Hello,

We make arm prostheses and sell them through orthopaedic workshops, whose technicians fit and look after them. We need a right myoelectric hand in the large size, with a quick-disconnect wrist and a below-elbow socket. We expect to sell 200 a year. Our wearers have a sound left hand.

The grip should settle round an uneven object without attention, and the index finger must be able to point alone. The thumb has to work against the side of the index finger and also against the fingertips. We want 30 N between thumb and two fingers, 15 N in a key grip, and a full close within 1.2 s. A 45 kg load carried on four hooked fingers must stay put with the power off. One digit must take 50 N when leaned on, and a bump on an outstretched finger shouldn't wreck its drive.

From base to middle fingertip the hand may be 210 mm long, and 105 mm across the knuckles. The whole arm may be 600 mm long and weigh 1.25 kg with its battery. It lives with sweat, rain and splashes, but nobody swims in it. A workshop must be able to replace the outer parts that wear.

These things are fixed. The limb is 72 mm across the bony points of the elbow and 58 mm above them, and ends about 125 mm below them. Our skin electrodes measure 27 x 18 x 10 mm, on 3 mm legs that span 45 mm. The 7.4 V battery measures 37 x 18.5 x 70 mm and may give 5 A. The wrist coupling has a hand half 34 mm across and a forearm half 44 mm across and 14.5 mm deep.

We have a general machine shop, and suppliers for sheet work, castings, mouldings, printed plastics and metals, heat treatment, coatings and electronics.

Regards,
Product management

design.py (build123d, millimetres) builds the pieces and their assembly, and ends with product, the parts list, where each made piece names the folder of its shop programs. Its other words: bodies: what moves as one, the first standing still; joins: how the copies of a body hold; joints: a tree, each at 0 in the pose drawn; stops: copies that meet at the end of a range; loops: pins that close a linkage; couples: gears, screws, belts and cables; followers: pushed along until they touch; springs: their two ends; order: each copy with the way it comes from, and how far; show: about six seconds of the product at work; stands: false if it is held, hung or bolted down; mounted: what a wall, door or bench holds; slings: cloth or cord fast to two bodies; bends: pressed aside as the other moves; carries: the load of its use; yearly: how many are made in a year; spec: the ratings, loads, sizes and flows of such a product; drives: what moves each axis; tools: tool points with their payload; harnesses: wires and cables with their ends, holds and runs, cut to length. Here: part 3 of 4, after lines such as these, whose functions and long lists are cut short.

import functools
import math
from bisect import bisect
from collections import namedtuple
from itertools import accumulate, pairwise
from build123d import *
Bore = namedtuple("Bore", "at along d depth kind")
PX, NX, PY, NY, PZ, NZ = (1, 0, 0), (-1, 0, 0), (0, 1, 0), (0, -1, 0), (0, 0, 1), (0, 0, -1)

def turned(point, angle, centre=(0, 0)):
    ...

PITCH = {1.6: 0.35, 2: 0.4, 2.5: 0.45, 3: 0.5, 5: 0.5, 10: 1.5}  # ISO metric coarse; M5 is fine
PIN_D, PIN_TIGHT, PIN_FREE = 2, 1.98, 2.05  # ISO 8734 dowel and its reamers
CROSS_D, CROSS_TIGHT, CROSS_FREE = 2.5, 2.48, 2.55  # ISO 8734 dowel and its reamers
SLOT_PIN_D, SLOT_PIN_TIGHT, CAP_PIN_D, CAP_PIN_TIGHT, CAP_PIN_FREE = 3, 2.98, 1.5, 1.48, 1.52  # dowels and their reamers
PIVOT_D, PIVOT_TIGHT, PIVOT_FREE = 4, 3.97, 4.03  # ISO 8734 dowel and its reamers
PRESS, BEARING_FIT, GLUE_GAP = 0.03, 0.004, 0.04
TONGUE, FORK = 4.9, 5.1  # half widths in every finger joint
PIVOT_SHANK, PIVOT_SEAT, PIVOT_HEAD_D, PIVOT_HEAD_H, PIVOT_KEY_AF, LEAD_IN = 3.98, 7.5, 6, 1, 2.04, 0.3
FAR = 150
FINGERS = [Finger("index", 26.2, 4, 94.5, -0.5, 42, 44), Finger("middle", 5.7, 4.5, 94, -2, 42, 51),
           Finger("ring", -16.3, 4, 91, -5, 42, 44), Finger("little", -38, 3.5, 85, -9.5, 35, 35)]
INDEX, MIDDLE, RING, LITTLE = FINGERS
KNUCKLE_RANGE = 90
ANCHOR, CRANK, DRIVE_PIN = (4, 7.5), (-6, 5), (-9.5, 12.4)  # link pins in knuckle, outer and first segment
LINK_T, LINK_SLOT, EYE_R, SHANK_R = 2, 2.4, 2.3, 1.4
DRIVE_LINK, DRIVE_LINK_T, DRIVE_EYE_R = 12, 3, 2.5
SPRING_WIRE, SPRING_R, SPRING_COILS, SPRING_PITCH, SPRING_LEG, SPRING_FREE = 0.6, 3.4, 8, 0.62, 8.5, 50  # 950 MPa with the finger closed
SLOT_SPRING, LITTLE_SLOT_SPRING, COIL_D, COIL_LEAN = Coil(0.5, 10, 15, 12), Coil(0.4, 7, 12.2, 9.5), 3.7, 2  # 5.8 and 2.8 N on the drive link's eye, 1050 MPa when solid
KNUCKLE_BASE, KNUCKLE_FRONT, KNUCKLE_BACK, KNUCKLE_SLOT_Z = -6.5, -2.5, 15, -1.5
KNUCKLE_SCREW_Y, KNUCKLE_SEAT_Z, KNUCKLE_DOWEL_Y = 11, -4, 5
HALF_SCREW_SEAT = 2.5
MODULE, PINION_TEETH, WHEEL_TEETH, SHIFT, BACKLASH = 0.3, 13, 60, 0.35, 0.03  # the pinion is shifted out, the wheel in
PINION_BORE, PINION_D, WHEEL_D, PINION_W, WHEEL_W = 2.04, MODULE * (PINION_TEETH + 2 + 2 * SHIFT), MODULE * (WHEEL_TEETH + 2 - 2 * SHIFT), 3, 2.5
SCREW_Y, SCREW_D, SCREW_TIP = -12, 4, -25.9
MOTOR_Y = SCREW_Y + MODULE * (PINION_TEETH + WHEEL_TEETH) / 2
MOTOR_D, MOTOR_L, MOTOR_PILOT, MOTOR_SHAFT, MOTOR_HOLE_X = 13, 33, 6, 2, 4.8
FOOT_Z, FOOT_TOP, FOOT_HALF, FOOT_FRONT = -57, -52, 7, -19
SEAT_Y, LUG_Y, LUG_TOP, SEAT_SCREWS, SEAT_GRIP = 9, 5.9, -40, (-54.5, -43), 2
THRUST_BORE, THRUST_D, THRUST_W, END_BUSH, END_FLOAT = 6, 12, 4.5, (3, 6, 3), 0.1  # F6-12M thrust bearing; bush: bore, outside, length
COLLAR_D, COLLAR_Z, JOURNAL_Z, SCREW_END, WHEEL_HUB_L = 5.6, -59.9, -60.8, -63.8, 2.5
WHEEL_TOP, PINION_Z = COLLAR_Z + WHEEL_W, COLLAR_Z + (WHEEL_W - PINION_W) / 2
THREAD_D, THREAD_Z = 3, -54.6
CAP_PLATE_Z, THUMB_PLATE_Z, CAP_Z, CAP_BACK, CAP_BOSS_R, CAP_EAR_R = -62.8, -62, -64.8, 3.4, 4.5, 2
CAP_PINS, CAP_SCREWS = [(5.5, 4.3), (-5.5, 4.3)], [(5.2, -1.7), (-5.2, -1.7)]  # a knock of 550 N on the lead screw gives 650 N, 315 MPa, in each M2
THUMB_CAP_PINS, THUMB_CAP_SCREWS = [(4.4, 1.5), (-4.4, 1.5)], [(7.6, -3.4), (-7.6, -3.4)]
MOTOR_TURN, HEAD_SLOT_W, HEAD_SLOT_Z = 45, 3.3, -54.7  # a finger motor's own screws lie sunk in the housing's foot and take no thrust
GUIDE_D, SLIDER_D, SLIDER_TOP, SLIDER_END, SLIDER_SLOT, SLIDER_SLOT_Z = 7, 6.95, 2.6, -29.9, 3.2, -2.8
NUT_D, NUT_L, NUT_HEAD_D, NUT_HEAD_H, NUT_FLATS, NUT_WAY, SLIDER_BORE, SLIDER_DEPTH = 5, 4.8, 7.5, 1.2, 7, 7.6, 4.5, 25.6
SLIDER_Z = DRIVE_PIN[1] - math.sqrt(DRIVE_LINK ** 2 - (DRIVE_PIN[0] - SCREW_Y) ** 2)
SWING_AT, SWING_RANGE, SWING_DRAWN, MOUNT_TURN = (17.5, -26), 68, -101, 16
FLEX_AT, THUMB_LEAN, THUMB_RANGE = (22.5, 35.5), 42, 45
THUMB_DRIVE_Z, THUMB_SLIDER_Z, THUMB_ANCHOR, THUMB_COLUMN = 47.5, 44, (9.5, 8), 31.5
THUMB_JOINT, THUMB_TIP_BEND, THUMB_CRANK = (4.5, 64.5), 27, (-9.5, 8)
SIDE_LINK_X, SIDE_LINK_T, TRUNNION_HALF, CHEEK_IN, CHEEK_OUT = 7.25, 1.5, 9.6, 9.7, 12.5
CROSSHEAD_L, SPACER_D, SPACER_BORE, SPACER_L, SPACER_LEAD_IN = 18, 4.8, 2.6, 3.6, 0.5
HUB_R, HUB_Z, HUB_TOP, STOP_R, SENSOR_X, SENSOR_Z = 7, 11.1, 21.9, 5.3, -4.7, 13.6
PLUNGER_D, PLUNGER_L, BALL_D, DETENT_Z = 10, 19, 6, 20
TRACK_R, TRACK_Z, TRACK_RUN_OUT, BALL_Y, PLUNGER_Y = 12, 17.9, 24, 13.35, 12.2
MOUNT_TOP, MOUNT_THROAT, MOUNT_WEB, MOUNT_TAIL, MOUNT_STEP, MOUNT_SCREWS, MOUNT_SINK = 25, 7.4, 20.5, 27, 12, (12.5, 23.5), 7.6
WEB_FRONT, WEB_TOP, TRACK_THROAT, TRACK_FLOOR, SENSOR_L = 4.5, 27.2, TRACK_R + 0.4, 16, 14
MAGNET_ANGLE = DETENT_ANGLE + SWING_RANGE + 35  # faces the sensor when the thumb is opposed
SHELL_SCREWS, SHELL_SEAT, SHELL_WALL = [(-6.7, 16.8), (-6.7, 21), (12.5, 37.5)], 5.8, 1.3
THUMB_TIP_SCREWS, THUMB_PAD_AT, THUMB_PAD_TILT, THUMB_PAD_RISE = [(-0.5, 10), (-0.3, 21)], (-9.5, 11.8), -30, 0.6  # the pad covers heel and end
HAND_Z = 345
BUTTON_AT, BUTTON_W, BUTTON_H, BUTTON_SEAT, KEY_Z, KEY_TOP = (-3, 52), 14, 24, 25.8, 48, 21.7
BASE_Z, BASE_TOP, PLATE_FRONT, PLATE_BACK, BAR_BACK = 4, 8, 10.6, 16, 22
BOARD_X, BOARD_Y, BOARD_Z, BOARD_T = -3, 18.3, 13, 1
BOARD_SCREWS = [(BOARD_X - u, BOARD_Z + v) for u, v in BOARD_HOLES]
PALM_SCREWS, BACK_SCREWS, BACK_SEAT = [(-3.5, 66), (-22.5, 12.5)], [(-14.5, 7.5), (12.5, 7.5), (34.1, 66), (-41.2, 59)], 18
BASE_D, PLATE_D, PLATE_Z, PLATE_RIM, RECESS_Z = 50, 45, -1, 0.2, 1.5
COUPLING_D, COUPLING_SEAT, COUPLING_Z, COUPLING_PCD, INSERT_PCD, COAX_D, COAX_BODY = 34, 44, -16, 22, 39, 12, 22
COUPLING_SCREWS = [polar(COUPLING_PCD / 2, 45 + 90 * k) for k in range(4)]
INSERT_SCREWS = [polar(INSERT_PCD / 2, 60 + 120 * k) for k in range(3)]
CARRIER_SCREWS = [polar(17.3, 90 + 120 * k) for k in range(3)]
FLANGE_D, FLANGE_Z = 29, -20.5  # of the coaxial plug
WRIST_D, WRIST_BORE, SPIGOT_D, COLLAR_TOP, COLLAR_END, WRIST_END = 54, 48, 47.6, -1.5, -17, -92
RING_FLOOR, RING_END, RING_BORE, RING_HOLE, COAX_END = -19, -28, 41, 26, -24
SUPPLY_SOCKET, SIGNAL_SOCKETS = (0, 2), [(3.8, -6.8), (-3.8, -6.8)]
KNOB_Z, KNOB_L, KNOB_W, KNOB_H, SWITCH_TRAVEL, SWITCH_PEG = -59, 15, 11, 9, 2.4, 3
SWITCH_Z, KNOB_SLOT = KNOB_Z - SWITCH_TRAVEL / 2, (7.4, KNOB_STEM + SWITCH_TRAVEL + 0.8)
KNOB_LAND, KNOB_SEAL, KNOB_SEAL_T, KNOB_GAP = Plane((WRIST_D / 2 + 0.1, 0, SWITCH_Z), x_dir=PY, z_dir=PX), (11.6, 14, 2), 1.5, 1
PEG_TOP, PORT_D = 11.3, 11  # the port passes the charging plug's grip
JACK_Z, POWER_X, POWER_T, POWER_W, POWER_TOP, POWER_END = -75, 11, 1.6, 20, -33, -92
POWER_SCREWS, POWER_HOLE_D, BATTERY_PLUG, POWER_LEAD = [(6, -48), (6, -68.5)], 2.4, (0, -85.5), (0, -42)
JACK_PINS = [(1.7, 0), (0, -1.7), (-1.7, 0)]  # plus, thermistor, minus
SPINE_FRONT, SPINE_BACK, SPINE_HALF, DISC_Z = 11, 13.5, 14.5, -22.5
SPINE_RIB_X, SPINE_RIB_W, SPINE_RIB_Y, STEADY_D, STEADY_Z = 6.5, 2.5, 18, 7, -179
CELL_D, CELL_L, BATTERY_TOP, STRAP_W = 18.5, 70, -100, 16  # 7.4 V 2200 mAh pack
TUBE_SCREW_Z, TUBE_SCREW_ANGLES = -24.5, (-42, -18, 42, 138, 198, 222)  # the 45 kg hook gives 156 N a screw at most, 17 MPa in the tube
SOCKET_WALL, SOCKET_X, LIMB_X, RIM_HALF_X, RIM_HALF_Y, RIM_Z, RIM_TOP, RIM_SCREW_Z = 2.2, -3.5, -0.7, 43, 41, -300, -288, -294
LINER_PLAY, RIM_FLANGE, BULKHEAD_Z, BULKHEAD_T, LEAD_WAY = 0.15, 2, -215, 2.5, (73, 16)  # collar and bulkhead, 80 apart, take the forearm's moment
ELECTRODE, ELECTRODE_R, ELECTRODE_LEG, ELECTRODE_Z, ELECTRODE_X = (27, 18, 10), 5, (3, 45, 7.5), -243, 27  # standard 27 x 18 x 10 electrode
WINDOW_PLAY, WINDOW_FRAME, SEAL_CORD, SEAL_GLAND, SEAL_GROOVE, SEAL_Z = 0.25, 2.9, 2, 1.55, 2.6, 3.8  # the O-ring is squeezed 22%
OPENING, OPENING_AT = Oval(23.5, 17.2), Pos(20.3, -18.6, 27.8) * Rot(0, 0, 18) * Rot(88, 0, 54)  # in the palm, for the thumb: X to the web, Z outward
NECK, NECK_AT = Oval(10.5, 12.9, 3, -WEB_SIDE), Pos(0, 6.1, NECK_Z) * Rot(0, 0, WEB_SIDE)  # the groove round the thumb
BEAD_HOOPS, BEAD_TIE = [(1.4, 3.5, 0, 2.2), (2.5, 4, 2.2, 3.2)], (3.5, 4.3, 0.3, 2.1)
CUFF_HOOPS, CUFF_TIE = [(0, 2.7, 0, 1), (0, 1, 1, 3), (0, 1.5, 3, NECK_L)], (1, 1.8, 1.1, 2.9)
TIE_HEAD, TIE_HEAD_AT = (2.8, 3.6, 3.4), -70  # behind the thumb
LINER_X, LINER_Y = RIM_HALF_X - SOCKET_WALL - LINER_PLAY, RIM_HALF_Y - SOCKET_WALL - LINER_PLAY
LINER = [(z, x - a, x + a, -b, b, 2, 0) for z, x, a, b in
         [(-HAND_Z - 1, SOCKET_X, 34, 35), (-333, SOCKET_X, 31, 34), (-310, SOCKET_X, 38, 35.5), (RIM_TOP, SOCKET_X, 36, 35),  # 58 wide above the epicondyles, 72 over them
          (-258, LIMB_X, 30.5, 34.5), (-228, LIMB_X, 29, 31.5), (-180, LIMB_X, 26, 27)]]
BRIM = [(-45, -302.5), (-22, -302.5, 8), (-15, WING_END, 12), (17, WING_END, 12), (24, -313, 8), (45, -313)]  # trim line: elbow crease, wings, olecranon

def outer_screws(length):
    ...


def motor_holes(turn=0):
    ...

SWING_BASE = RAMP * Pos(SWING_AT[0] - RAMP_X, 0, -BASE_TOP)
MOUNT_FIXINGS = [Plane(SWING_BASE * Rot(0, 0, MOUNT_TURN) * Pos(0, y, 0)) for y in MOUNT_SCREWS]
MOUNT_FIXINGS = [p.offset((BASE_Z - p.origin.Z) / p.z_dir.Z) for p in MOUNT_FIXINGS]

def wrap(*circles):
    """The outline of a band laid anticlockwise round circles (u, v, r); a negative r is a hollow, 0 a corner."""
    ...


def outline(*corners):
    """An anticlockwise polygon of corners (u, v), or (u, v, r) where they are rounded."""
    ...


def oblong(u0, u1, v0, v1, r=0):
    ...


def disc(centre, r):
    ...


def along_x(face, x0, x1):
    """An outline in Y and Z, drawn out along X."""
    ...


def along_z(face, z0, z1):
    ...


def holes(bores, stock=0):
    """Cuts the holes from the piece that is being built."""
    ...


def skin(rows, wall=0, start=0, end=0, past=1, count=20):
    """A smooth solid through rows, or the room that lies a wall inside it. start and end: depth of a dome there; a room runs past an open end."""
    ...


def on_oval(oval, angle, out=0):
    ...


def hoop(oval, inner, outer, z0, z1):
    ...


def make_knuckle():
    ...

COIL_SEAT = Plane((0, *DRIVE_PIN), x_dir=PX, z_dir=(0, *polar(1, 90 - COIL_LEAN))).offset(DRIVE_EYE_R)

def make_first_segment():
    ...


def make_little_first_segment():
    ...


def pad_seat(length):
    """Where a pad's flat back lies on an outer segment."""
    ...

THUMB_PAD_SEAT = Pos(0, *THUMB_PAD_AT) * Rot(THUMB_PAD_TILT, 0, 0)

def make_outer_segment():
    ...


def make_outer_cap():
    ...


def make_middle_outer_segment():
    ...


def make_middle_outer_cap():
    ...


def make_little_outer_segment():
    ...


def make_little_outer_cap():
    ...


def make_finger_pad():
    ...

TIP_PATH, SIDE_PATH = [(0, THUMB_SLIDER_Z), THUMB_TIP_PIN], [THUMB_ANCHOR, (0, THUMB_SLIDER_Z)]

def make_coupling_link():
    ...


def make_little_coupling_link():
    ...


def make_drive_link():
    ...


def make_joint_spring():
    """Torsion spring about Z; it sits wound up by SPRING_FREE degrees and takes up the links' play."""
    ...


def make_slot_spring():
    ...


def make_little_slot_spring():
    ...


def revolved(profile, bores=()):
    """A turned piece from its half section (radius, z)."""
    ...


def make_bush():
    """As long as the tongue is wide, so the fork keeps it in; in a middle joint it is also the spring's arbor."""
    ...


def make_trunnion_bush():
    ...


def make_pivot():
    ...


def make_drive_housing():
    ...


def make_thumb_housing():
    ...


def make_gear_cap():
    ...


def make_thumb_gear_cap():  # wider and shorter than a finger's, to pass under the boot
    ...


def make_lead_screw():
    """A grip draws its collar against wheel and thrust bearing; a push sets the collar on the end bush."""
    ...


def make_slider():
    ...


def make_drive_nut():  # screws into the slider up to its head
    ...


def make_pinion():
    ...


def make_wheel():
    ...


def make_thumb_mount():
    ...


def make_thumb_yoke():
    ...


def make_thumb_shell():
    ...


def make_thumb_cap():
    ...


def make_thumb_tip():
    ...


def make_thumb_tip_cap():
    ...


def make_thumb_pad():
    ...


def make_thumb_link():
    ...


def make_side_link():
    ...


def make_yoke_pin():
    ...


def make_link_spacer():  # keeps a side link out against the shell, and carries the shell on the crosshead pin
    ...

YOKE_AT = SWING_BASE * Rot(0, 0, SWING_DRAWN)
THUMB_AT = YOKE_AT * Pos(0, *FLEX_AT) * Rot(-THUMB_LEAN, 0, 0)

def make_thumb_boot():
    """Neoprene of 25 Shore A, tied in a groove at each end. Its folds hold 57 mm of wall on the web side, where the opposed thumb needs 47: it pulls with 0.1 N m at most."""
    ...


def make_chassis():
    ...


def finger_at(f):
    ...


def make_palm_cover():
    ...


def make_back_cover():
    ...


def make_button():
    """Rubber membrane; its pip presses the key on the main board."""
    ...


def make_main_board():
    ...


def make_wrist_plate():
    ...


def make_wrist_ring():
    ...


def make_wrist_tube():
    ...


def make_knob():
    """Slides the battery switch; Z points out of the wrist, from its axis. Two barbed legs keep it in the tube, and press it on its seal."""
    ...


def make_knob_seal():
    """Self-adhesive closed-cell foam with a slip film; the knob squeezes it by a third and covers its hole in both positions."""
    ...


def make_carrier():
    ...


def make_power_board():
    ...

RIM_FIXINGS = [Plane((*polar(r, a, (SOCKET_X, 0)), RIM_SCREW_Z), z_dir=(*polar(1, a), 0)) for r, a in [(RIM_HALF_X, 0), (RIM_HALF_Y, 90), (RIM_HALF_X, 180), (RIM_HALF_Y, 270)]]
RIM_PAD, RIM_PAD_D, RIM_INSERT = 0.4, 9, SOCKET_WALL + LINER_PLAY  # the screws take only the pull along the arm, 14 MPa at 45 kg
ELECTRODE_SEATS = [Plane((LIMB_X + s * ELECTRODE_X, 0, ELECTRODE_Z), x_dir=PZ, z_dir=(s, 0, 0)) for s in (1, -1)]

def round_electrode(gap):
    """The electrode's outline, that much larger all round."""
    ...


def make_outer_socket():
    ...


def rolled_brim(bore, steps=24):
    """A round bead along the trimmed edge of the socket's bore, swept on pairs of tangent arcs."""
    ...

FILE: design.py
def make_inner_socket():
    """Supracondylar socket: its wings close over the elbow's epicondyles, and the arm hangs on them."""
    height, (leg_d, span, leg_z) = ELECTRODE[2], ELECTRODE_LEG
    limb, trim = skin(LINER, SOCKET_WALL, end=26, count=32), along_x(outline(*BRIM, (BRIM[-1][0], 0), (BRIM[0][0], 0)), -FAR, FAR)
    with BuildPart() as liner:
        add(skin(LINER, end=26, count=32))
        with BuildSketch(Plane.XY.offset(RIM_Z)):  # the collar fills the outer socket's mouth and takes the inserts
            with Locations((SOCKET_X, 0)):
                Ellipse(LINER_X, LINER_Y)
        extrude(amount=RIM_TOP - 1 - RIM_Z)
        with BuildSketch(Plane.XY.offset(RIM_Z)), Locations((SOCKET_X, 0)):  # shoulder for the outer socket's rim
            Ellipse(RIM_HALF_X, RIM_HALF_Y)
        extrude(amount=-RIM_FLANGE)
        fillet(liner.edges().filter_by(GeomType.ELLIPSE).group_by(Axis.Z)[0], 1.5)
        with BuildSketch(Plane.XY.offset(STEADY_Z - 3)):  # cup for the carrier's peg
            Circle(STEADY_D / 2 + 2.5)
        extrude(amount=8.5)
        holes([Bore((0, 0, STEADY_Z + 5.5), NZ, STEADY_D + 0.4, 6.2, "flat"), Bore((0, 0, STEADY_Z + 5.5), NZ, STEADY_D + 2.4, 0, "sink")])
        for seat in ELECTRODE_SEATS:
            with BuildSketch(seat):
                add(round_electrode(WINDOW_FRAME))
                RectangleRounded(span + 3, leg_d + 4, 2)
            extrude(amount=height - 1)
        add(limb, mode=Mode.SUBTRACT)
        add(trim, mode=Mode.INTERSECT)
        add(rolled_brim(limb & trim))
        for seat in ELECTRODE_SEATS:  # window with its O-ring's groove, and slots that grip the suspension legs
            add(seat * along_z(round_electrode(WINDOW_PLAY), -height, height), mode=Mode.SUBTRACT)
            add(seat * along_z(round_electrode(SEAL_GLAND), SEAL_Z - SEAL_GROOVE / 2, SEAL_Z + SEAL_GROOVE / 2), mode=Mode.SUBTRACT)
            add(seat * along_x(disc((0, leg_z), leg_d / 2), -span / 2 - 0.3, span / 2 + 0.3), mode=Mode.SUBTRACT)
            add(seat * along_x(oblong(0.3 - leg_d / 2, leg_d / 2 - 0.3, leg_z, height + 2), -span / 2 - 0.3, span / 2 + 0.3), mode=Mode.SUBTRACT)
        holes(Bore(p.origin, -p.z_dir, 4, RIM_INSERT + 4.3, "flat") for p in RIM_FIXINGS)  # blind, so the bore stays smooth
    return liner.part


# ======== Bought parts

def screw(d, length, head, key):
    """A screw from its head's half section; key is the hexagon socket."""
    top = max(p[1] for p in head)
    with BuildPart() as part:
        with BuildSketch(Plane.XZ):
            add(outline((0, -length), (0.38 * d, -length), (d / 2, 0.12 * d - length), *head, (0, top)))
        revolve(axis=Axis.Z)
        with BuildSketch(Plane.XY.offset(top)):
            RegularPolygon(key / 2, 6, major_radius=False)
        extrude(amount=-0.4 * d, mode=Mode.SUBTRACT)
    return part.part


def cap_screw(d, length):  # ISO 4762
    r = {1.6: 3, 2: 3.8, 2.5: 4.5, 3: 5.5}[d] / 2
    return screw(d, length, [(d / 2, 0), (r, 0), (r, d, 0.1 * d)], max(1.5, d - 0.5))


def button_screw(d, length):  # ISO 7380
    r = {2.5: 4.7, 3: 5.7}[d] / 2
    return screw(d, length, [(d / 2, 0), (r, 0), (r, 0.1 * d), (0.65 * r, 0.55 * d, 0.3 * d)], d - 1)


def sunk_screw(length):  # ISO 10642 M3
    return screw(3, length, [(1.5, -1.86), (3.36, 0)], 2)


def tapping_screw(length):
    return revolved([(0, -length), (0.2, -length), (1.1, 1.8 - length), (1.1, 0), (2.1, 0), (2.1, 1.8, 0.9), (0, 1.8)])


def dowel(d, length):  # ISO 2338 and ISO 8734
    return revolved([(0, 0), (0.4 * d, 0), (d / 2, d / 10), (d / 2, length - d / 10), (0.4 * d, length), (0, length)])


def sleeve(bore, d, z0, z1):
    return revolved([(bore / 2, z0), (d / 2, z0), (d / 2, z1), (bore / 2, z1)])


def thrust_washers():
    """The shaft washer with the ball cage, and the housing washer."""
    return sleeve(THRUST_BORE, THRUST_D - 0.2, 0, THRUST_W - 1.3), sleeve(THRUST_BORE + 0.2, THRUST_D, THRUST_W - 1.3, THRUST_W)


def make_motor():
    """Face on z = 0, encoder at the top."""
    r, shaft = MOTOR_D / 2, MOTOR_SHAFT / 2 + 0.03
    return revolved([(shaft, -1), (MOTOR_PILOT / 2 - 0.01, -1), (MOTOR_PILOT / 2 - 0.01, 0), (r, 0), (r, MOTOR_L, 0.5), (0, MOTOR_L), (0, 28), (4.6, 28), (4.6, 5), (shaft, 5)],
                    [Bore((s * MOTOR_HOLE_X, 0, 0), PZ, 1.6, 3, "flat") for s in (1, -1)])


def make_rotor():
    end = PINION_Z - FOOT_TOP
    with BuildPart() as rotor:
        with BuildSketch(Plane.XZ):
            add(outline((0, end), (MOTOR_SHAFT / 2, end), (MOTOR_SHAFT / 2, 5.1), (4.4, 5.1), (4.4, 27.9), (0, 27.9)))
        revolve(axis=Axis.Z)
        add(along_z(oblong(-1, 1, MOTOR_SHAFT / 2 - 0.1, 2), end, end + PINION_W), mode=Mode.SUBTRACT)  # the flat keys the retaining compound
    return rotor.part


def make_hand_coupling():
    r = COUPLING_D / 2 - 0.02
    return revolved([(14.3, COUPLING_Z + 0.5), (r, COUPLING_Z + 0.5), (r, -7), (r + 1.2, -6), (r + 1.2, -5), (r, -4), (r, RECESS_Z), (7.3, RECESS_Z), (7.3, RECESS_Z - 2), (14.3, RECESS_Z - 2)],
                    [Bore((*p, RECESS_Z), NZ, 3.4, 2, "flat") for p in COUPLING_SCREWS])


def make_coupling_insert():
    r = COUPLING_D / 2 + 0.03
    return revolved([(r, COUPLING_Z), (COUPLING_SEAT / 2 - 0.03, COUPLING_Z), (COUPLING_SEAT / 2 - 0.03, COLLAR_TOP), (r, COLLAR_TOP), (r, -4), (r + 1.2, -5), (r + 1.2, -6), (r, -7)],
                    [Bore((*p, COUPLING_Z), PZ, 3, 7.5, "flat") for p in INSERT_SCREWS])


def make_coaxial_socket():
    return revolved([(3.05, -10), (7, -10), (7, RECESS_Z), ((COAX_D - GLUE_GAP) / 2, RECESS_Z), ((COAX_D - GLUE_GAP) / 2, BASE_TOP), (0, BASE_TOP), (0, 4.1), (3.05, 4.1)])


def make_coaxial_plug():
    with BuildPart() as plug:
        with BuildSketch(Plane.XZ):
            add(outline((0, COAX_END), (COAX_BODY / 2, COAX_END), (COAX_BODY / 2, FLANGE_Z), (FLANGE_D / 2, FLANGE_Z), (FLANGE_D / 2, RING_FLOOR),
                        (RING_HOLE / 2 - 0.05, RING_FLOOR), (RING_HOLE / 2 - 0.05, COUPLING_Z), (7, COUPLING_Z), (7, -10.1), (3, -10.1), (3, 4), (0, 4)))
        revolve(axis=Axis.Z)
        add(along_z(oblong(-8, 8, COAX_BODY / 2 - 1.5, 14), COAX_END, FLANGE_Z), mode=Mode.SUBTRACT)
        for places, size in [([SUPPLY_SOCKET], (8.7, 12.1, 7)), (SIGNAL_SOCKETS, (6.2, 3.6, 3))]:  # JST VH 3 and ZH 3
            with Locations(*((*p, COAX_END) for p in places)):
                Box(*size, align=(Align.CENTER, Align.CENTER, Align.MIN), mode=Mode.SUBTRACT)
    return plug.part


def make_battery():
    with BuildPart() as pack:
        with BuildSketch():
            with GridLocations(CELL_D, 0, 2, 1):
                Circle(CELL_D / 2)
            Rectangle(CELL_D, CELL_D - 6)
        extrude(amount=-CELL_L)
    return pack.part


def make_strap():
    y, rib = SPINE_FRONT - CELL_D / 2, SPINE_RIB_X + SPINE_RIB_W / 2
    with BuildPart() as strap:
        with BuildSketch():
            for t, mode in [(1, Mode.ADD), (0.01, Mode.SUBTRACT)]:
                add(wrap((-CELL_D / 2, y, CELL_D / 2 + t), (CELL_D / 2, y, CELL_D / 2 + t), (SPINE_HALF, SPINE_BACK, t),
                         (rib, SPINE_RIB_Y, t), (-rib, SPINE_RIB_Y, t), (-SPINE_HALF, SPINE_BACK, t)), mode=mode)
        extrude(amount=STRAP_W / 2, both=True)
    return strap.part


def cable_tie(oval, inner, outer, z0, z1):
    at, before, after = (on_oval(oval, TIE_HEAD_AT + step, outer - 0.2) for step in (0, -1, 1))
    with BuildPart() as tie:
        add(hoop(oval, inner, outer, z0, z1))
        with Locations(Plane((at.X, at.Y, (z0 + z1) / 2), x_dir=(after - before).cross(Vector(PZ)), z_dir=PZ)):
            Box(*TIE_HEAD, align=(Align.MIN, Align.CENTER, Align.CENTER))
    return tie.part


def make_electrode():
    """The three contacts lie on z = 0."""
    (length, width, height), (leg_d, span, leg_z) = ELECTRODE, ELECTRODE_LEG
    with BuildPart() as electrode:
        with BuildSketch(Plane.XY.offset(0.6)):
            RectangleRounded(length, width, ELECTRODE_R)
        extrude(amount=height - 0.6)
        fillet(electrode.edges().filter_by(Axis.Z, reverse=True), 0.9)
        with BuildSketch():
            SlotOverall(14, 4, rotation=90)
            with GridLocations(20, 0, 2, 1):
                SlotOverall(9, 4, rotation=90)
        extrude(amount=0.6)
        add(along_x(disc((0, leg_z), leg_d / 2), -span / 2, span / 2))
    return electrode.part


def make_electrode_seal():
    path = round_electrode(SEAL_GLAND / 2).outer_wire()
    with BuildPart() as seal:
        with BuildSketch(Plane(path @ 0, x_dir=PZ, z_dir=path % 0)):
            Circle(SEAL_CORD / 2)
        sweep(path=path)
    return seal.part


def make_switch():
    with BuildPart() as case:
        Box(6.6, 12.7, 6.4, align=(Align.CENTER, Align.CENTER, Align.MIN))
        add(along_z(oblong(-2.05, 2.05, -3 - SWITCH_TRAVEL / 2, 3 + SWITCH_TRAVEL / 2), 3.45, 5.55), mode=Mode.SUBTRACT)
        add(along_z(oblong(-1.6, 1.6, -2.8, 2.8), 5, 7), mode=Mode.SUBTRACT)
    return case.part


def make_switch_slider():
    with BuildPart() as slider:
        with Locations((0, 0, 4.5)):
            Box(4, 6, 2)
            Box(SWITCH_PEG, SWITCH_PEG, PEG_TOP - 4.5, align=(Align.CENTER, Align.CENTER, Align.MIN))
    return slider.part


def make_charging_socket():  # keyed, so that only the hand's own charger fits
    with BuildPart() as socket:
        add(revolved([(0, 0), (4, 0), (4, 11), (3.4, 11), (3.4, 6), (2.7, 6), (2.7, 10.5), (0, 10.5)], [Bore((*p, 11), NZ, 1, 5, "flat") for p in JACK_PINS]))
        add(along_z(oblong(-0.6, 0.6, 1.8, 3), 6, 11), mode=Mode.SUBTRACT)
    return socket.part


def make_port_plug():
    r = PORT_D / 2 + 0.1
    return revolved([(0, -3), (r - 0.4, -3), (r, -2.6), (r, 0), (r + 0.9, 0), (r + 0.9, 0.6), (0, 0.6)])


def make_plunger():
    """Mouth on z = 0, body behind it."""
    return revolved([(BALL_D / 2 + 0.03, 0), (PLUNGER_D / 2, 0), (PLUNGER_D / 2, PLUNGER_L), (0, PLUNGER_L), (0, BALL_D + 0.5), (BALL_D / 2 + 0.03, BALL_D + 0.5)])


def make_plunger_ball():
    with BuildPart() as ball:
        Sphere(BALL_D / 2)
    return ball.part


# ======== Places

HAND = Pos(0, 0, HAND_Z)
TO_X, TO_NX, TO_Y, DOWN = Plane.YZ.location, Plane.ZY.location, Plane((0, 0, 0), x_dir=NX, z_dir=PY).location, Rot(180, 0, 0)
KNUCKLES = [HAND * finger_at(f) for f in FINGERS]
MIDDLES = [k * Pos(0, 0, f.first) for k, f in zip(KNUCKLES, FINGERS)]
YOKE, THUMB_ROOT, MOUNT = HAND * YOKE_AT, HAND * THUMB_AT, HAND * SWING_BASE * Rot(0, 0, MOUNT_TURN)
TIP = THUMB_ROOT * Pos(0, *THUMB_JOINT) * Rot(THUMB_TIP_BEND, 0, 0)
DRIVES = [*KNUCKLES, THUMB_ROOT * Pos(0, -SCREW_Y, THUMB_DRIVE_Z)]
SCREWS, MOTORS = [d * Pos(0, SCREW_Y, 0) for d in DRIVES], [d * Pos(0, MOTOR_Y, FOOT_TOP) for d in DRIVES]
SLIDERS = [*(k * Pos(0, SCREW_Y, SLIDER_Z) for k in KNUCKLES), THUMB_ROOT * Pos(0, 0, THUMB_SLIDER_Z)]
BALL = MOUNT * Pos(0, BALL_Y, DETENT_Z)
SWING = MOUNT * Pos(0, 0, (BASE_TOP + MOUNT_TOP) / 2) * Rot(0, 90, 0)
POWER = HAND * Pos(POWER_X + POWER_T, 0, 0) * TO_X
TUBE_FIXINGS = [HAND * Rot(0, 0, a) * Pos(0, 0, TUBE_SCREW_Z) * TO_X for a in TUBE_SCREW_ANGLES]


def slider_z(angle):
    y, z = turned(DRIVE_PIN, angle)
    return z - math.sqrt(DRIVE_LINK ** 2 - (y - SCREW_Y) ** 2)


def thumb_slider_z(angle):
    y, z = turned(THUMB_ANCHOR, -angle)
    return z + math.sqrt(math.dist(*SIDE_PATH) ** 2 - y ** 2)


def pair(place, half):
    """Two places on the X axis that face each other."""
    return [place * Pos(-half, 0, 0) * TO_X, place * Pos(half, 0, 0) * TO_NX]


def at(place, *point):
    return [round(v, 7) for v in (place * Pos(*point)).position]


def way(place, direction):
    return [round(v, 9) for v in (place * Pos(*direction)).position - place.position]


if __name__ == "__main__":
    knuckle, first, outer, outer_cap, pad = make_knuckle(), make_first_segment(), make_outer_segment(), make_outer_cap(), make_finger_pad()
    coupling_link, drive_link, side_link, spring, bush, pivot = make_coupling_link(), make_drive_link(), make_side_link(), make_joint_spring(), make_bush(), make_pivot()
    housing, cap, lead_screw, slider, nut = make_drive_housing(), make_gear_cap(), make_lead_screw(), make_slider(), make_drive_nut()
    pinion, wheel, motor, rotor, electrode = make_pinion(), make_wheel(), make_motor(), make_rotor(), make_electrode()
    (top_inner, top_outer), end_bush, slot_spring, spacer = thrust_washers(), sleeve(*END_BUSH[:2], -END_BUSH[2], 0), make_slot_spring(), make_link_spacer()
    cap_screw, button_screw, sunk_screw, tapping_screw, dowel = map(functools.cache, (cap_screw, button_screw, sunk_screw, tapping_screw, dowel))
    insert, trunnion_bush, yoke_pin, electrode_seal = sleeve(3, 4, -4, 0), make_trunnion_bush(), make_yoke_pin(), make_electrode_seal()
    assembly = Compound(children=[
        HAND * make_outer_socket(),  # Outer socket-1
        HAND * make_inner_socket(),  # Inner socket-1
        *[HAND * s.location * electrode for s in ELECTRODE_SEATS],  # Electrode
        *[HAND * s.offset(SEAL_Z).location * electrode_seal for s in ELECTRODE_SEATS],  # Electrode seal
        *[HAND * p.offset(-RIM_INSERT).location * insert for p in RIM_FIXINGS],  # Rim insert
        *[HAND * p.offset(RIM_PAD).location * button_screw(3, 6) for p in RIM_FIXINGS],  # Rim screw
        HAND * make_wrist_tube(),  # Wrist tube-1
        *[p * Pos(0, 0, WRIST_D / 2 - 0.04) * sunk_screw(6) for p in TUBE_FIXINGS],  # Tube screw
        HAND * Pos(0, 0, KNOB_Z) * TO_X * make_knob(),  # Knob-1
        HAND * KNOB_LAND.location * make_knob_seal(),  # Knob seal-1
        HAND * make_wrist_ring(),  # Wrist ring-1
        HAND * make_carrier(),  # Carrier-1
        *[HAND * Pos(*p, DISC_Z) * DOWN * cap_screw(2.5, 6) for p in CARRIER_SCREWS],  # Carrier screw
        *[HAND * Pos(*p, RING_FLOOR) * DOWN * cap_screw(3, 8) for p in INSERT_SCREWS],  # Ring screw
        HAND * Pos(POWER_X, 0, 0) * TO_X * make_power_board(),  # Power board-1
        *[POWER * Pos(*p) * tapping_screw(6.5) for p in POWER_SCREWS],  # Power board screw
        POWER * Pos(0, SWITCH_Z) * make_switch(),  # Switch-1
        POWER * Pos(0, KNOB_Z) * make_switch_slider(),  # Switch slider-1
        POWER * Pos(0, JACK_Z) * make_charging_socket(),  # Charging socket-1
        HAND * Pos(WRIST_D / 2, 0, JACK_Z) * TO_X * make_port_plug(),  # Port plug-1
        HAND * Pos(0, SPINE_FRONT - CELL_D / 2, BATTERY_TOP) * make_battery(),  # Battery-1
        HAND * Pos(0, 0, BATTERY_TOP - CELL_L / 2) * make_strap(),  # Battery strap-1
        HAND * make_coupling_insert(),  # Coupling insert-1
        HAND * make_hand_coupling(),  # Hand coupling-1
        HAND * make_coaxial_plug(),  # Coaxial plug-1
        HAND * make_coaxial_socket(),  # Coaxial socket-1
        *[HAND * Pos(*p, RECESS_Z - 2) * DOWN * cap_screw(3, 8) for p in COUPLING_SCREWS],  # Coupling screw
        HAND * make_wrist_plate(),  # Wrist plate-1
        HAND * make_chassis(),  # Chassis-1
        HAND * make_palm_cover(),  # Palm cover-1
        *[HAND * Pos(x, PLATE_BACK, z) * TO_Y * tapping_screw(13) for x, z in PALM_SCREWS],  # Palm screw
        HAND * make_back_cover(),  # Back cover-1
        *[HAND * Pos(x, BACK_SEAT, z) * TO_Y * cap_screw(2, 6) for x, z in BACK_SCREWS],  # Cover screw
        HAND * Pos(BUTTON_AT[0], BUTTON_SEAT, BUTTON_AT[1]) * TO_Y * make_button(),  # Button-1
        HAND * Pos(BOARD_X, BOARD_Y, BOARD_Z) * TO_Y * make_main_board(),  # Main board-1

        *[HAND * Pos(x, BOARD_Y + BOARD_T, z) * TO_Y * cap_screw(2, 5) for x, z in BOARD_SCREWS],  # Board screw
        *[k * knuckle for k in KNUCKLES],  # Knuckle
        *[k * Pos(0, KNUCKLE_SCREW_Y, KNUCKLE_SEAT_Z) * cap_screw(2.5, 8) for k in KNUCKLES],  # Knuckle screw
        *[k * Pos(0, KNUCKLE_DOWEL_Y, KNUCKLE_BASE - 3.1) * dowel(PIN_D, 6) for k in KNUCKLES],  # Knuckle dowel
        *[k * first for k in KNUCKLES[:3]],  # First segment
        KNUCKLES[3] * make_little_first_segment(),  # Little first segment-1
        *[m * outer for m in MIDDLES[::2]],  # Outer segment
        *[m * outer_cap for m in MIDDLES[::2]],  # Outer cap
        MIDDLES[1] * make_middle_outer_segment(),  # Middle outer segment-1
        MIDDLES[1] * make_middle_outer_cap(),  # Middle outer cap-1
        MIDDLES[3] * make_little_outer_segment(),  # Little outer segment-1
        MIDDLES[3] * make_little_outer_cap(),  # Little outer cap-1
        *[m * Pos(HALF_SCREW_SEAT, *p) * TO_X * cap_screw(1.6, 6) for m, f in zip(MIDDLES, FINGERS) for p in outer_screws(f.outer)],  # Tip screw
        *[TIP * Pos(HALF_SCREW_SEAT, *p) * TO_X * cap_screw(1.6, 6) for p in THUMB_TIP_SCREWS],  # Tip screw
        *[m * pad_seat(f.outer) * pad for m, f in zip(MIDDLES, FINGERS)],  # Finger pad
        *[k * Pos(-LINK_T / 2, 0, 0) * TO_X * coupling_link for k in KNUCKLES[:3]],  # Coupling link
        KNUCKLES[3] * Pos(-LINK_T / 2, 0, 0) * TO_X * make_little_coupling_link(),  # Little coupling link-1
        *[k * Pos(-DRIVE_LINK_T / 2, 0, 0) * TO_X * drive_link for k in KNUCKLES],  # Drive link
        *[m * TO_X * spring for m in MIDDLES],  # Joint spring
        *[k * COIL_SEAT.location * slot_spring for k in KNUCKLES[:3]],  # Slot spring
        KNUCKLES[3] * COIL_SEAT.location * make_little_slot_spring(),  # Little slot spring-1
        *[joint * Pos(TONGUE, 0, 0) * TO_NX * bush for joint in [*KNUCKLES, *MIDDLES, TIP]],  # Bush
        *[p * trunnion_bush for p in pair(THUMB_ROOT, TRUNNION_HALF)],  # Trunnion bush
        *[k * Pos(-PIVOT_SEAT, 0, 0) * TO_NX * pivot for k in [*KNUCKLES, TIP, SWING]],  # Pivot
        *[k * Pos(PIVOT_SEAT, 0, 0) * TO_X * button_screw(2.5, 5) for k in [*KNUCKLES, TIP, SWING]],  # Pivot screw
        *[m * Pos(-9, 0, 0) * TO_X * dowel(PIVOT_D, 18) for m in MIDDLES],  # Middle pivot
        *[k * Pos(-5, *ANCHOR) * TO_X * dowel(PIN_D, 10) for k in KNUCKLES],  # Anchor pin
        *[m * Pos(-5, *CRANK) * TO_X * dowel(CROSS_D, 10) for m in MIDDLES],  # Crank pin
        TIP * Pos(-5, *THUMB_CRANK) * TO_X * dowel(CROSS_D, 10),  # Crank pin-5
        *[k * Pos(-7, *DRIVE_PIN) * TO_X * dowel(SLOT_PIN_D, 14) for k in KNUCKLES],  # Slot pin
        *[s * Pos(-3, 0, 0) * TO_X * dowel(CROSS_D, 6) for s in SLIDERS[:4]],  # Slider pin
        *[d * housing for d in DRIVES[:4]],  # Drive housing
        *[k * Pos(0, SEAT_Y + SEAT_GRIP, z) * TO_Y * cap_screw(2, 5) for k in KNUCKLES for z in SEAT_SCREWS],  # Seat screw
        DRIVES[4] * make_thumb_housing(),  # Thumb housing-1
        *[d * cap for d in DRIVES[:4]],  # Gear cap
        DRIVES[4] * make_thumb_gear_cap(),  # Thumb gear cap-1
        *[d * Pos(*p, CAP_PLATE_Z) * DOWN * cap_screw(2, 10) for d in DRIVES[:4] for p in CAP_SCREWS],  # Gear cap screw
        *[DRIVES[4] * Pos(*p, THUMB_PLATE_Z) * DOWN * cap_screw(2, 10) for p in THUMB_CAP_SCREWS],  # Gear cap screw
        *[d * Pos(*p, FOOT_Z - 2.5) * dowel(CAP_PIN_D, 6) for d, pins in zip(DRIVES, [CAP_PINS] * 4 + [THUMB_CAP_PINS]) for p in pins],  # Gear cap dowel
        *[d * Pos(*p, HEAD_SLOT_Z) * DOWN * cap_screw(1.6, 5) for d in DRIVES[:4] for p in motor_holes(MOTOR_TURN)],  # Motor screw
        *[DRIVES[4] * Pos(*p, THUMB_PLATE_Z) * DOWN * cap_screw(1.6, 12) for p in motor_holes()],  # Thumb motor screw
        *[s * lead_screw for s in SCREWS],  # Lead screw
        *[s * Pos(0, 0, WHEEL_TOP) * top_inner for s in SCREWS],  # Top bearing inner
        *[s * Pos(0, 0, WHEEL_TOP) * top_outer for s in SCREWS],  # Top bearing outer
        *[s * Pos(0, 0, JOURNAL_Z) * end_bush for s in SCREWS],  # End bush
        *[s * Pos(0, 0, COLLAR_Z) * wheel for s in SCREWS],  # Wheel
        *[d * Pos(0, MOTOR_Y, PINION_Z) * Rot(0, 0, 90) * pinion for d in DRIVES],  # Pinion
        *[s * slider for s in SLIDERS],  # Slider
        *[s * Pos(0, 0, SLIDER_END) * nut for s in SLIDERS],  # Drive nut
        *[m * Rot(0, 0, MOTOR_TURN) * motor for m in MOTORS[:4]],  # Finger motor
        *[m * rotor for m in MOTORS[:4]],  # Finger rotor
        MOTORS[4] * motor,  # Thumb motor-1
        MOTORS[4] * rotor,  # Thumb rotor-1
        MOUNT * make_thumb_mount(),  # Thumb mount-1
        *[HAND * p.offset(MOUNT_SINK / 2 - 3.36).location * DOWN * sunk_screw(10) for p in MOUNT_FIXINGS],  # Mount screw
        MOUNT * Pos(0, PLUNGER_Y, DETENT_Z) * TO_Y * make_plunger(),  # Plunger-1
        BALL * make_plunger_ball(),  # Plunger ball-1
        MOUNT * Pos(SENSOR_X, MOUNT_THROAT, SENSOR_Z) * TO_Y * dowel(3, SENSOR_L),  # Thumb sensor-1
        YOKE * make_thumb_yoke(),  # Thumb yoke-1
        YOKE * Rot(0, 0, MAGNET_ANGLE) * Pos(HUB_R - 2.2, 0, SENSOR_Z) * TO_X * dowel(3, 2),  # Magnet-1
        YOKE * Pos(0, STOP_R, MOUNT_TOP - 10.3) * dowel(CROSS_D, 10),  # Stop pin-1
        *[p * dowel(PIVOT_D, 6) for p in pair(THUMB_ROOT, CHEEK_OUT)],  # Trunnion
        *[p * yoke_pin for p in pair(THUMB_ROOT * Pos(0, *THUMB_ANCHOR), CHEEK_OUT)],  # Yoke pin
        *[THUMB_ROOT * Pos(x, 0, 0) * TO_X * side_link for x in (-SIDE_LINK_X - SIDE_LINK_T, SIDE_LINK_X)],  # Side link
        SLIDERS[4] * Pos(-CROSSHEAD_L / 2, 0, 0) * TO_X * dowel(CROSS_D, CROSSHEAD_L),  # Crosshead pin-1
        *[p * Pos(0, 0, SPACER_L) * DOWN * spacer for p in pair(SLIDERS[4], SIDE_LINK_X - 0.1)],  # Link spacer
        THUMB_ROOT * Pos(-DRIVE_LINK_T / 2, 0, 0) * TO_X * make_thumb_link(),  # Thumb link-1
        THUMB_ROOT * make_thumb_shell(),  # Thumb shell-1
        THUMB_ROOT * make_thumb_cap(),  # Thumb cap-1
        *[THUMB_ROOT * Pos(SHELL_SEAT, *p) * TO_X * cap_screw(1.6, 12) for p in SHELL_SCREWS],  # Shell screw
        TIP * make_thumb_tip(),  # Thumb tip-1
        TIP * make_thumb_tip_cap(),  # Thumb tip cap-1
        TIP * THUMB_PAD_SEAT * make_thumb_pad(),  # Thumb pad-1
        THUMB_ROOT * make_thumb_boot(),  # Thumb boot-1
        HAND * OPENING_AT * cable_tie(OPENING, *BEAD_TIE),  # Bead tie-1
        THUMB_ROOT * NECK_AT * cable_tie(NECK, *CUFF_TIE),  # Cuff tie-1
    ])


# ======== Product

BLUE, PALM_BLUE, NAVY, BLACK = "#143a9e plastic", "#2a7fd0 paint", "#0c1f78 rubber", "#070818 plastic"
MADE = [
    ("PA12", BLACK, ["Outer socket", "Wrist tube", "Carrier"]), ("PA12", "#c9c6be plastic", ["Inner socket"]), ("PA12", "#0a1458 plastic", ["Knob"]),
    ("PA12", PALM_BLUE, ["Palm cover"]),
    ("PA12", BLUE, ["Back cover", "First segment", "Little first segment", "Outer segment", "Outer cap", "Middle outer segment", "Middle outer cap",
                    "Little outer segment", "Little outer cap", "Thumb shell", "Thumb cap", "Thumb tip", "Thumb tip cap"]),
    ("rubber NBR", NAVY, ["Finger pad", "Thumb pad", "Button"]), ("rubber CR", NAVY, ["Thumb boot"]),
    ("aluminium 7075-T6", "light blue anodised aluminium", ["Chassis", "Knuckle"]), ("aluminium 7075-T6", "aluminium", ["Drive housing", "Thumb housing", "Gear cap", "Thumb gear cap", "Thumb mount"]),
    ("aluminium 6061-T6", "aluminium", ["Wrist plate"]), ("aluminium 6061-T6", "#0a0c22 paint", ["Wrist ring"]),
    ("alloy steel 42CrMo4", "nickel steel", ["Thumb yoke", "Thumb link", "Side link", "Coupling link", "Little coupling link"]),  # bought quenched and tempered
    ("stainless steel 303", "stainless steel", ["Slider", "Pivot", "Pinion"]), ("stainless spring steel 301", "stainless steel", ["Joint spring", "Slot spring", "Little slot spring"]),
    ("phosphor bronze", "phosphor bronze", ["Drive link"]), ("brass C360", "brass", ["Wheel"]), ("acetal (POM)", "black plastic", ["Bush", "Trunnion bush", "Link spacer"]),
    ("stainless steel 420", "stainless steel", ["Yoke pin"]), ("foam", "black foam", ["Knob seal"]), ("FR4", "green plastic", ["Main board", "Power board"])]
STANDARD = {
    "ISO4762 M1.6x5": ["Motor screw"], "ISO4762 M1.6x12": ["Thumb motor screw"], "ISO4762 M2x5": ["Board screw", "Seat screw"], "ISO4762 M2x6": ["Cover screw"],
    "ISO4762 M2.5x8": ["Knuckle screw"], "ISO4762 M3x8": ["Coupling screw", "Ring screw"], "ISO4762 M2.5x6": ["Carrier screw"], "ISO7380 M3x6": ["Rim screw"],
    "ISO10642 M3x10": ["Mount screw"], "TAPPING 2.2x6.5": ["Power board screw"], "TAPPING 2.2x13": ["Palm screw"],
    "INSERT M3x4": ["Rim insert"], "ISO2338 2x6": ["Knuckle dowel"], "ISO2338 4x6": ["Trunnion"],
    "ISO2338 1.5x6": ["Gear cap dowel"], "ISO4762 M2x10": ["Gear cap screw"], "MAGNET 3x2": ["Magnet"]}
FINGER_MOTOR, THUMB_MOTOR = (f"coreless DC motor 13 mm 6 V 3 W with magnetic encoder and {side} leads" for side in ("side", "rear"))
COUPLING, COAXIAL = "quick-disconnect prosthetic wrist coupling with ball race and ratchet brake", "coaxial wrist connector, 4-pole slip ring 8.4 V 10 A, electrode sockets fed from a pin of their own"
SWITCH, PLUNGER = "slide switch SPDT 6 A 28 V DC", "spring ball plunger M10x19, heavy spring 57 to 104 N, 2 stroke, with thread lock"


def tapped(d, places, z0, z1, male=False):
    return [{"male": male, "d": d, "pitch": PITCH[d], "from": [*p, z0], "to": [*p, z1]} for p in places]


MOTOR_THREADS = tapped(1.6, [(MOTOR_HOLE_X, 0), (-MOTOR_HOLE_X, 0)], 0, 3)
SCREW_SET = "rolled stainless lead screw 3 x 0.5 with machined journals and matched bronze nut with M5 x 0.5 mounting thread"
THRUST_BEARING = "thrust ball bearing F6-12M, 6 x 12 x 4.5, static rating 1.5 kN"
PIN_STEEL = {"material": "stainless steel 420", "finish": "stainless steel"}
UNITS = {
    **{name: {"bought": f"thread-forming screw for plastics 1.6x{length}", "finish": "stainless steel", "material": "stainless steel 304",
              "threads": [{"male": True, "d": 1.6, "pitch": -0.64, "from": [0, 0, 0], "to": [0, 0, -length]}]} for name, length in [("Tip screw", 6), ("Shell screw", 12)]},
    **{name: {"bought": f"hardened dowel pin ISO 8734 {size}", **PIN_STEEL} for name, size in
       [("Anchor pin", "2x10"), ("Slot pin", "3x14"), ("Slider pin", "2.5x6"), ("Stop pin", "2.5x10"), ("Crosshead pin", "2.5x18")]},
    **{name: {"bought": f"hardened hinge pin {size}, one end knurled", **PIN_STEEL}
       for name, size in [("Crank pin", "2.5x10"), ("Middle pivot", "4x18")]},
    "Tube screw": {"bought": "ISO10642 M3x6", "finish": "blackened steel"},
    "Port plug": {"bought": "silicone dust plug for an 11 mm port", "material": "silicone", "finish": "black rubber", "grams": 0.3},
    "Electrode seal": {"bought": "O-ring 25 x 2, silicone 50 Shore A, stretched round the electrode", "material": "silicone", "finish": "black rubber", "grams": 0.3},
    "Pivot screw": {"bought": "ISO7380 M2.5x5", "finish": "stainless steel"},
    "Lead screw": {"bought": SCREW_SET, "material": "stainless steel 303", "finish": "stainless steel", "grams": 2.5, "threads": tapped(THREAD_D, [(0, 0)], THREAD_Z + 0.5, SCREW_TIP, male=True)},
    "Drive nut": {"bought": SCREW_SET, "material": "phosphor bronze", "finish": "brass", "grams": 0.9,
                  "threads": [*tapped(THREAD_D, [(0, 0)], -NUT_HEAD_H, NUT_L), *tapped(NUT_D, [(0, 0)], 0, NUT_L, male=True)]},
    "Top bearing inner": {"bought": THRUST_BEARING, "finish": "steel", "grams": 1.4},
    "Top bearing outer": {"bought": THRUST_BEARING, "finish": "steel", "grams": 0.8},
    "End bush": {"bought": "oil-impregnated sintered bronze bush 3 x 6 x 3", "material": "sintered bronze", "finish": "brass", "grams": 0.4},
    "Finger motor": {"bought": FINGER_MOTOR, "finish": "blackened steel", "grams": 17, "threads": MOTOR_THREADS},
    "Finger rotor": {"bought": FINGER_MOTOR, "finish": "steel", "grams": 3},
    "Thumb motor": {"bought": THUMB_MOTOR, "finish": "blackened steel", "grams": 17, "threads": MOTOR_THREADS},
    "Thumb rotor": {"bought": THUMB_MOTOR, "finish": "steel", "grams": 3},
    "Coupling insert": {"bought": COUPLING, "finish": "steel", "grams": 30, "threads": tapped(3, INSERT_SCREWS, COUPLING_Z, COUPLING_Z + 7.5)},
    "Hand coupling": {"bought": COUPLING, "finish": "steel", "grams": 32},
    "Coaxial plug": {"bought": COAXIAL, "finish": "black plastic", "grams": 8},
    "Coaxial socket": {"bought": COAXIAL, "finish": "black plastic", "grams": 4},
    "Battery": {"bought": "lithium-ion battery pack 2S 7.4 V 2200 mAh with protection circuit and thermistor", "finish": "white plastic", "grams": 98},
    "Battery strap": {"bought": "hook-and-loop strap 16 mm", "material": "fabric", "finish": "black fabric", "grams": 1, "flexible": True},
    **{name: {"bought": f"miniature cable tie {length} x 1.8, black nylon", "finish": "black plastic", "grams": 0.2, "flexible": True} for name, length in [("Bead tie", 200), ("Cuff tie", 120)]},
    "Electrode": {"bought": "myoelectric electrode 27 x 18 x 10 with rubber suspension legs, 5-16 V", "finish": "grey plastic", "grams": 4.4},
    "Switch": {"bought": SWITCH, "finish": "red plastic", "grams": 1.8},
    "Switch slider": {"bought": SWITCH, "finish": "black plastic", "grams": 0.2},
    "Charging socket": {"bought": "upright keyed snap-in board socket 8 mm, 3 poles, 3 A", "finish": "steel", "grams": 2},
    "Plunger": {"bought": PLUNGER, "finish": "blackened steel", "grams": 5.9, "threads": tapped(PLUNGER_D, [(0, 0)], 0, PLUNGER_L, male=True)},
    "Plunger ball": {"bought": PLUNGER, "finish": "steel", "grams": 0.9},
    "Thumb sensor": {"bought": "Hall switch 3 x 14, 3.3 V, with leads", "finish": "black plastic", "grams": 0.4}}

# Screws in metal take a medium threadlocker, the drive nuts a strong one; gears, lead screws, sliders and the thumb's detent are greased.
bodies, joins, joints, loops, couples, springs, stops, drives = {"forearm": []}, [], [], [], [], [], [], []


def copies(name, count, first=1):
    return [f"{name}-{k}" for k in range(first, first + count)]


def put(names, place=None, direction=None, travel=30):
    step = {"put": [names] if isinstance(names, str) else names}
    return {**step, "from": way(place, direction), "travel": travel} if direction else step


def group(name, *steps):
    return {"group": name, "steps": list(steps)}


def hinge(name, on, moves, place, point=(0, 0), axis=PX, **more):
    joints.append({"name": name, "type": "hinge", "on": on, "moves": moves, "at": at(place, 0, *point), "axis": way(place, axis), **more})


def pin(a, b, place, point):
    loops.append({"between": [a, b], "at": at(place, 0, *point), "axis": way(place, PX)})


def drive_unit(n, name, on, housing, cap, motor, rotor, link, cross_pin, stroke):
    """Motor, gears, lead screw and slider of drive n: lists its bodies and joints, and gives its steps of assembly."""
    place, screws, dowels = DRIVES[n - 1], copies("Gear cap screw", 2, 2 * n - 1), copies("Gear cap dowel", 2, 2 * n - 1)
    sunk, through = ([], copies("Thumb motor screw", 2)) if name == "thumb" else (copies("Motor screw", 2, 2 * n - 1), [])
    screw, wheel, pinion, slider, nut, top_in, top_out, bush = (f"{piece}-{n}" for piece in (
        "Lead screw", "Wheel", "Pinion", "Slider", "Drive nut", "Top bearing inner", "Top bearing outer", "End bush"))
    bodies[on] += [housing, motor, cap, top_out, bush, *screws, *dowels, *sunk, *through]
    bodies.update({f"{name} screw": [screw, wheel, top_in], f"{name} rotor": [rotor, pinion], f"{name} slider": [slider, nut, cross_pin]})
    joins.extend([a, b, "press"] for a, b in [(wheel, screw), (top_in, wheel), (bush, cap), (cross_pin, slider), *((c, housing) for c in dowels)])
    joins.append([pinion, rotor, "glue"])
    stops.append({"joint": f"{name} slider", "at": 0, "between": [nut, housing]})
    hinge(f"{name} screw", on, f"{name} screw", place, (SCREW_Y, FOOT_Z), PZ)
    joints.append({"name": f"{name} slider", "type": "slide", "on": on, "moves": f"{name} slider", "at": at(SLIDERS[n - 1], 0, 0, -25), "axis": way(place, PZ), "range": [-stroke, 0]})
    couples.append({"follows": f"{name} screw", "drive": f"{name} slider", "ratio": -360 / PITCH[THREAD_D], "between": [screw, nut], "unit": True})
    hinge(f"{name} rotor", on, f"{name} rotor", place, (MOTOR_Y, FOOT_TOP), PZ)
    couples.append({"follows": f"{name} rotor", "drive": f"{name} screw", "ratio": -WHEEL_TEETH / PINION_TEETH, "between": [pinion, wheel]})
    return [group(f"{name} slider", put(slider), put(nut, place, NZ, 10)),
            group(f"{name} screw", put(screw), put(wheel, place, PZ, 40), put([top_in, top_out], place, PZ, 35), put(f"@{name} slider", place, PZ, 15)),
            group(f"{name} motor", put([motor, rotor]), put(pinion, place, NZ, 10)),
            group(f"{name} cap", put(cap), put(bush, place, PZ, 10)),
            group(f"{name} drive", put(housing), put(dowels, place, NZ, 10), put(f"@{name} motor", place, PZ, 60), *([put(sunk, place, NZ, 15)] if sunk else []),
                  put(f"@{name} screw", place, NZ, 65), put(f"@{name} cap", place, NZ, 15), *(put(c, place, NZ, 20) for c in (screws, through) if c),
                  put(link, place, PZ, 10), put(cross_pin, place, PX, 20))]


def close_halves(place, half, cap, bush, screws, pad):
    joins.extend([[bush, half, "press"], [bush, cap, "press"], [pad, half, "glue"], [pad, cap, "glue"]])
    return [put(cap, place, PX, 15), put(bush, place, PX, 15), put(screws, place, PX, 15), put(pad, place, (0, -1, 1), 20)]


def finger(n, f, first, half, cap, link, slot_spring, coil=SLOT_SPRING):
    """Lists a finger's bodies and joints, and gives the steps that build it and its drive onto the chassis."""
    name, root, middle = f.name, KNUCKLES[n - 1], MIDDLES[n - 1]
    knuckle, fixing, locator, pivot, pivot_screw, middle_pivot, anchor, crank, slot_pin, drive_link, spring, pad = (f"{piece}-{n}" for piece in (
        "Knuckle", "Knuckle screw", "Knuckle dowel", "Pivot", "Pivot screw", "Middle pivot", "Anchor pin", "Crank pin", "Slot pin", "Drive link", "Joint spring", "Finger pad"))
    root_bush, bush = f"Bush-{n}", f"Bush-{n + 4}"
    screws, seat_screws = copies("Tip screw", 3, 3 * n - 2), copies("Seat screw", 2, 2 * n - 1)
    bodies["palm"] += [knuckle, fixing, locator, anchor, root_bush, *seat_screws]
    bodies.update({f"{name} first": [first, pivot, pivot_screw, middle_pivot, spring, slot_spring], f"{name} outer": [half, cap, pad, crank, bush, *screws],
                   f"{name} coupler": [link], f"{name} drive link": [drive_link, slot_pin]})
    joins.extend([a, b, "press"] for a, b in [(locator, "Chassis-1"), (anchor, knuckle), (root_bush, knuckle), (middle_pivot, first), (crank, half), (crank, cap), (slot_pin, drive_link)])
    hinge(name, "palm", f"{name} first", root, range=[0, KNUCKLE_RANGE])
    hinge(f"{name} middle joint", f"{name} first", f"{name} outer", middle)
    hinge(f"{name} coupler", "palm", f"{name} coupler", root, ANCHOR)
    unit = drive_unit(n, name, "palm", f"Drive housing-{n}", f"Gear cap-{n}", f"Finger motor-{n}", f"Finger rotor-{n}", drive_link, f"Slider pin-{n}", SLIDER_Z - slider_z(KNUCKLE_RANGE))
    hinge(f"{name} drive link", f"{name} slider", f"{name} drive link", SLIDERS[n - 1])
    pin(f"{name} coupler", f"{name} outer", middle, CRANK)
    pin(f"{name} drive link", f"{name} first", root, DRIVE_PIN)
    reach = SPRING_PITCH * (SPRING_COILS / 2 + SPRING_LEG / (2 * math.pi * SPRING_R))
    springs.append({"copy": spring, "from": [f"{name} first", at(middle, -reach, SPRING_R, -SPRING_LEG)], "to": [f"{name} outer", at(middle, reach, SPRING_R, SPRING_LEG)]})
    # the link's round eye turns under the slot spring, whose length so stays the same
    springs.append({"copy": slot_spring, "from": [f"{name} drive link", at(root, *COIL_SEAT.origin)], "to": [f"{name} first", at(root, *COIL_SEAT.offset(coil.fitted).origin)]})
    # 10.7 mN m at the 2 A limit, 60:13 and the self-locking screw give 199 N on a crank of 12.1 to 16 mm: 35 N of tripod grip after the joints' friction
    drives.append({"joint": name, "by": [f"Finger motor-{n}", f"Finger rotor-{n}"], "rated": 0.8, "peak": 2.4, "speed": 95})
    return [*unit,
            group(f"{name} outer", put(half), put(spring, root, PX, 15), *close_halves(middle, half, cap, bush, screws, pad)),
            group(name, put(knuckle), put(root_bush, root, PX, 15), put(link, root, PZ, 15), put(anchor, root, PX, 15),
                  put(first, root, (0, -0.27, 1), 60), put(pivot, root, NX, 20), put(pivot_screw, root, PX, 10),
                  put(f"@{name} outer", root, PZ, 25), put([middle_pivot, crank], root, PX, 20), put(slot_spring, root * COIL_SEAT.location, NZ, 25)),
            put(f"@{name} drive", root, NY, 45), put(seat_screws, root, PY, 15), put(locator, root, PZ, 10),
            put(f"@{name}", root, PZ), {"put": [fixing], "path": [way(root, (0, 0, 12)), way(root, (0, 20, 0))]}, put(slot_pin, root, NX, 20)]


bodies["palm"] = ["Chassis-1", "Wrist plate-1", "Hand coupling-1", "Coaxial socket-1", "Palm cover-1", "Back cover-1", "Button-1", "Main board-1", "Thumb mount-1",
                  "Pivot-6", "Pivot screw-6", "Plunger-1", "Thumb sensor-1", "Bead tie-1", *copies("Coupling screw", 4), *copies("Palm screw", 2), *copies("Cover screw", 4),
                  *copies("Board screw", 4), *copies("Mount screw", 2)]
hinge("wrist", "forearm", "palm", HAND, (0, COUPLING_Z / 2), PZ, holds_by=["Coupling insert-1", "Hand coupling-1"])  # the coupling also lets the hand come off
finger_order = [*finger(1, INDEX, "First segment-1", "Outer segment-1", "Outer cap-1", "Coupling link-1", "Slot spring-1"),
                *finger(2, MIDDLE, "First segment-2", "Middle outer segment-1", "Middle outer cap-1", "Coupling link-2", "Slot spring-2"),
                *finger(3, RING, "First segment-3", "Outer segment-2", "Outer cap-2", "Coupling link-3", "Slot spring-3"),
                *finger(4, LITTLE, "Little first segment-1", "Little outer segment-1", "Little outer cap-1", "Little coupling link-1", "Little slot spring-1", LITTLE_SLOT_SPRING)]

bodies.update({"thumb yoke": ["Thumb yoke-1", "Magnet-1", "Stop pin-1", *copies("Trunnion", 2), *copies("Yoke pin", 2)], "detent": ["Plunger ball-1"],
               "thumb": ["Thumb boot-1", "Cuff tie-1", "Thumb shell-1", "Thumb cap-1", "Pivot-5", "Pivot screw-5", *copies("Shell screw", 3), *copies("Trunnion bush", 2)],
               "thumb tip": ["Thumb tip-1", "Thumb tip cap-1", "Thumb pad-1", "Crank pin-5", "Bush-9", *copies("Tip screw", 2, 13)],
               "thumb link": ["Thumb link-1"], "rear side link": ["Side link-1"], "front side link": ["Side link-2"], "switch": ["Switch slider-1", "Knob-1"]})
hinge("thumb swing", "palm", "thumb yoke", YOKE, (0, HUB_Z), NZ, range=[0, SWING_RANGE], holds_by=["Plunger ball-1", "Thumb yoke-1"])
hinge("thumb", "thumb yoke", "thumb", THUMB_ROOT, range=[0, THUMB_RANGE])
hinge("thumb outer joint", "thumb", "thumb tip", TIP)
thumb_drive = drive_unit(5, "thumb", "thumb", "Thumb housing-1", "Thumb gear cap-1", "Thumb motor-1", "Thumb rotor-1", "Thumb link-1", "Crosshead pin-1", THUMB_SLIDER_Z - thumb_slider_z(THUMB_RANGE))
hinge("thumb link", "thumb slider", "thumb link", SLIDERS[4])
pin("thumb link", "thumb tip", TIP, THUMB_CRANK)
for body, x in [("rear side link", -SIDE_LINK_X), ("front side link", SIDE_LINK_X)]:
    hinge(body, "thumb slider", body, SLIDERS[4] * Pos(x, 0, 0))
    pin(body, "thumb yoke", THUMB_ROOT * Pos(x, 0, 0), THUMB_ANCHOR)
bodies["thumb slider"] += copies("Link spacer", 2)
# the 1.7 A limit gives 166 N on a crank of 11.6 to 13.1 mm: 19 N of key grip on the 100 mm lever of both joints
drives.append({"joint": "thumb", "by": ["Thumb motor-1", "Thumb rotor-1"], "rated": 0.75, "peak": 1.9, "speed": 105})
joints += [{"name": "detent", "type": "slide", "on": "palm", "moves": "detent", "at": at(BALL, 0, 0, 0), "axis": way(MOUNT, PY), "range": [0, PLUNGER_Y + BALL_D / 2 - BALL_Y]},
           {"name": "switch", "type": "slide", "on": "forearm", "moves": "switch", "at": at(POWER, 0, KNOB_Z, 4.5), "axis": NZ, "range": [0, SWITCH_TRAVEL], "holds_by": ["Switch-1", "Switch slider-1"]}]
joins += [*([c, "Thumb yoke-1", "press"] for c in ["Stop pin-1", *copies("Trunnion", 2), *copies("Yoke pin", 2)]),
          *([c, "Thumb housing-1", "press"] for c in copies("Trunnion bush", 2)), ["Crank pin-5", "Thumb tip-1", "press"], ["Crank pin-5", "Thumb tip cap-1", "press"],
          ["Magnet-1", "Thumb yoke-1", "glue"], ["Thumb sensor-1", "Thumb mount-1", "glue"],
          ["Button-1", "Back cover-1", "glue"], ["Coaxial socket-1", "Wrist plate-1", "glue"],
          *(["Thumb boot-1", c, "snap"] for c in ["Palm cover-1", "Thumb shell-1", "Thumb cap-1"]), *([c, "Thumb boot-1", "tie"] for c in ["Bead tie-1", "Cuff tie-1"]),
          ["Wrist tube-1", "Outer socket-1", "glue"],  # toughened epoxy on bare, blasted nylon
          ["Knob-1", "Wrist tube-1", "snap"], ["Knob seal-1", "Wrist tube-1", "glue"], ["Port plug-1", "Wrist tube-1", "press"],
          ["Switch-1", "Power board-1", "solder"], ["Charging socket-1", "Power board-1", "solder"],
          ["Battery strap-1", "Carrier-1", "tie"], ["Battery strap-1", "Battery-1", "tie"],
          *([c, "Inner socket-1", "snap"] for c in copies("Electrode", 2)),
          # the inserts are knurled and melted in
          *([c, "Inner socket-1", "press"] for c in copies("Rim insert", 4))]
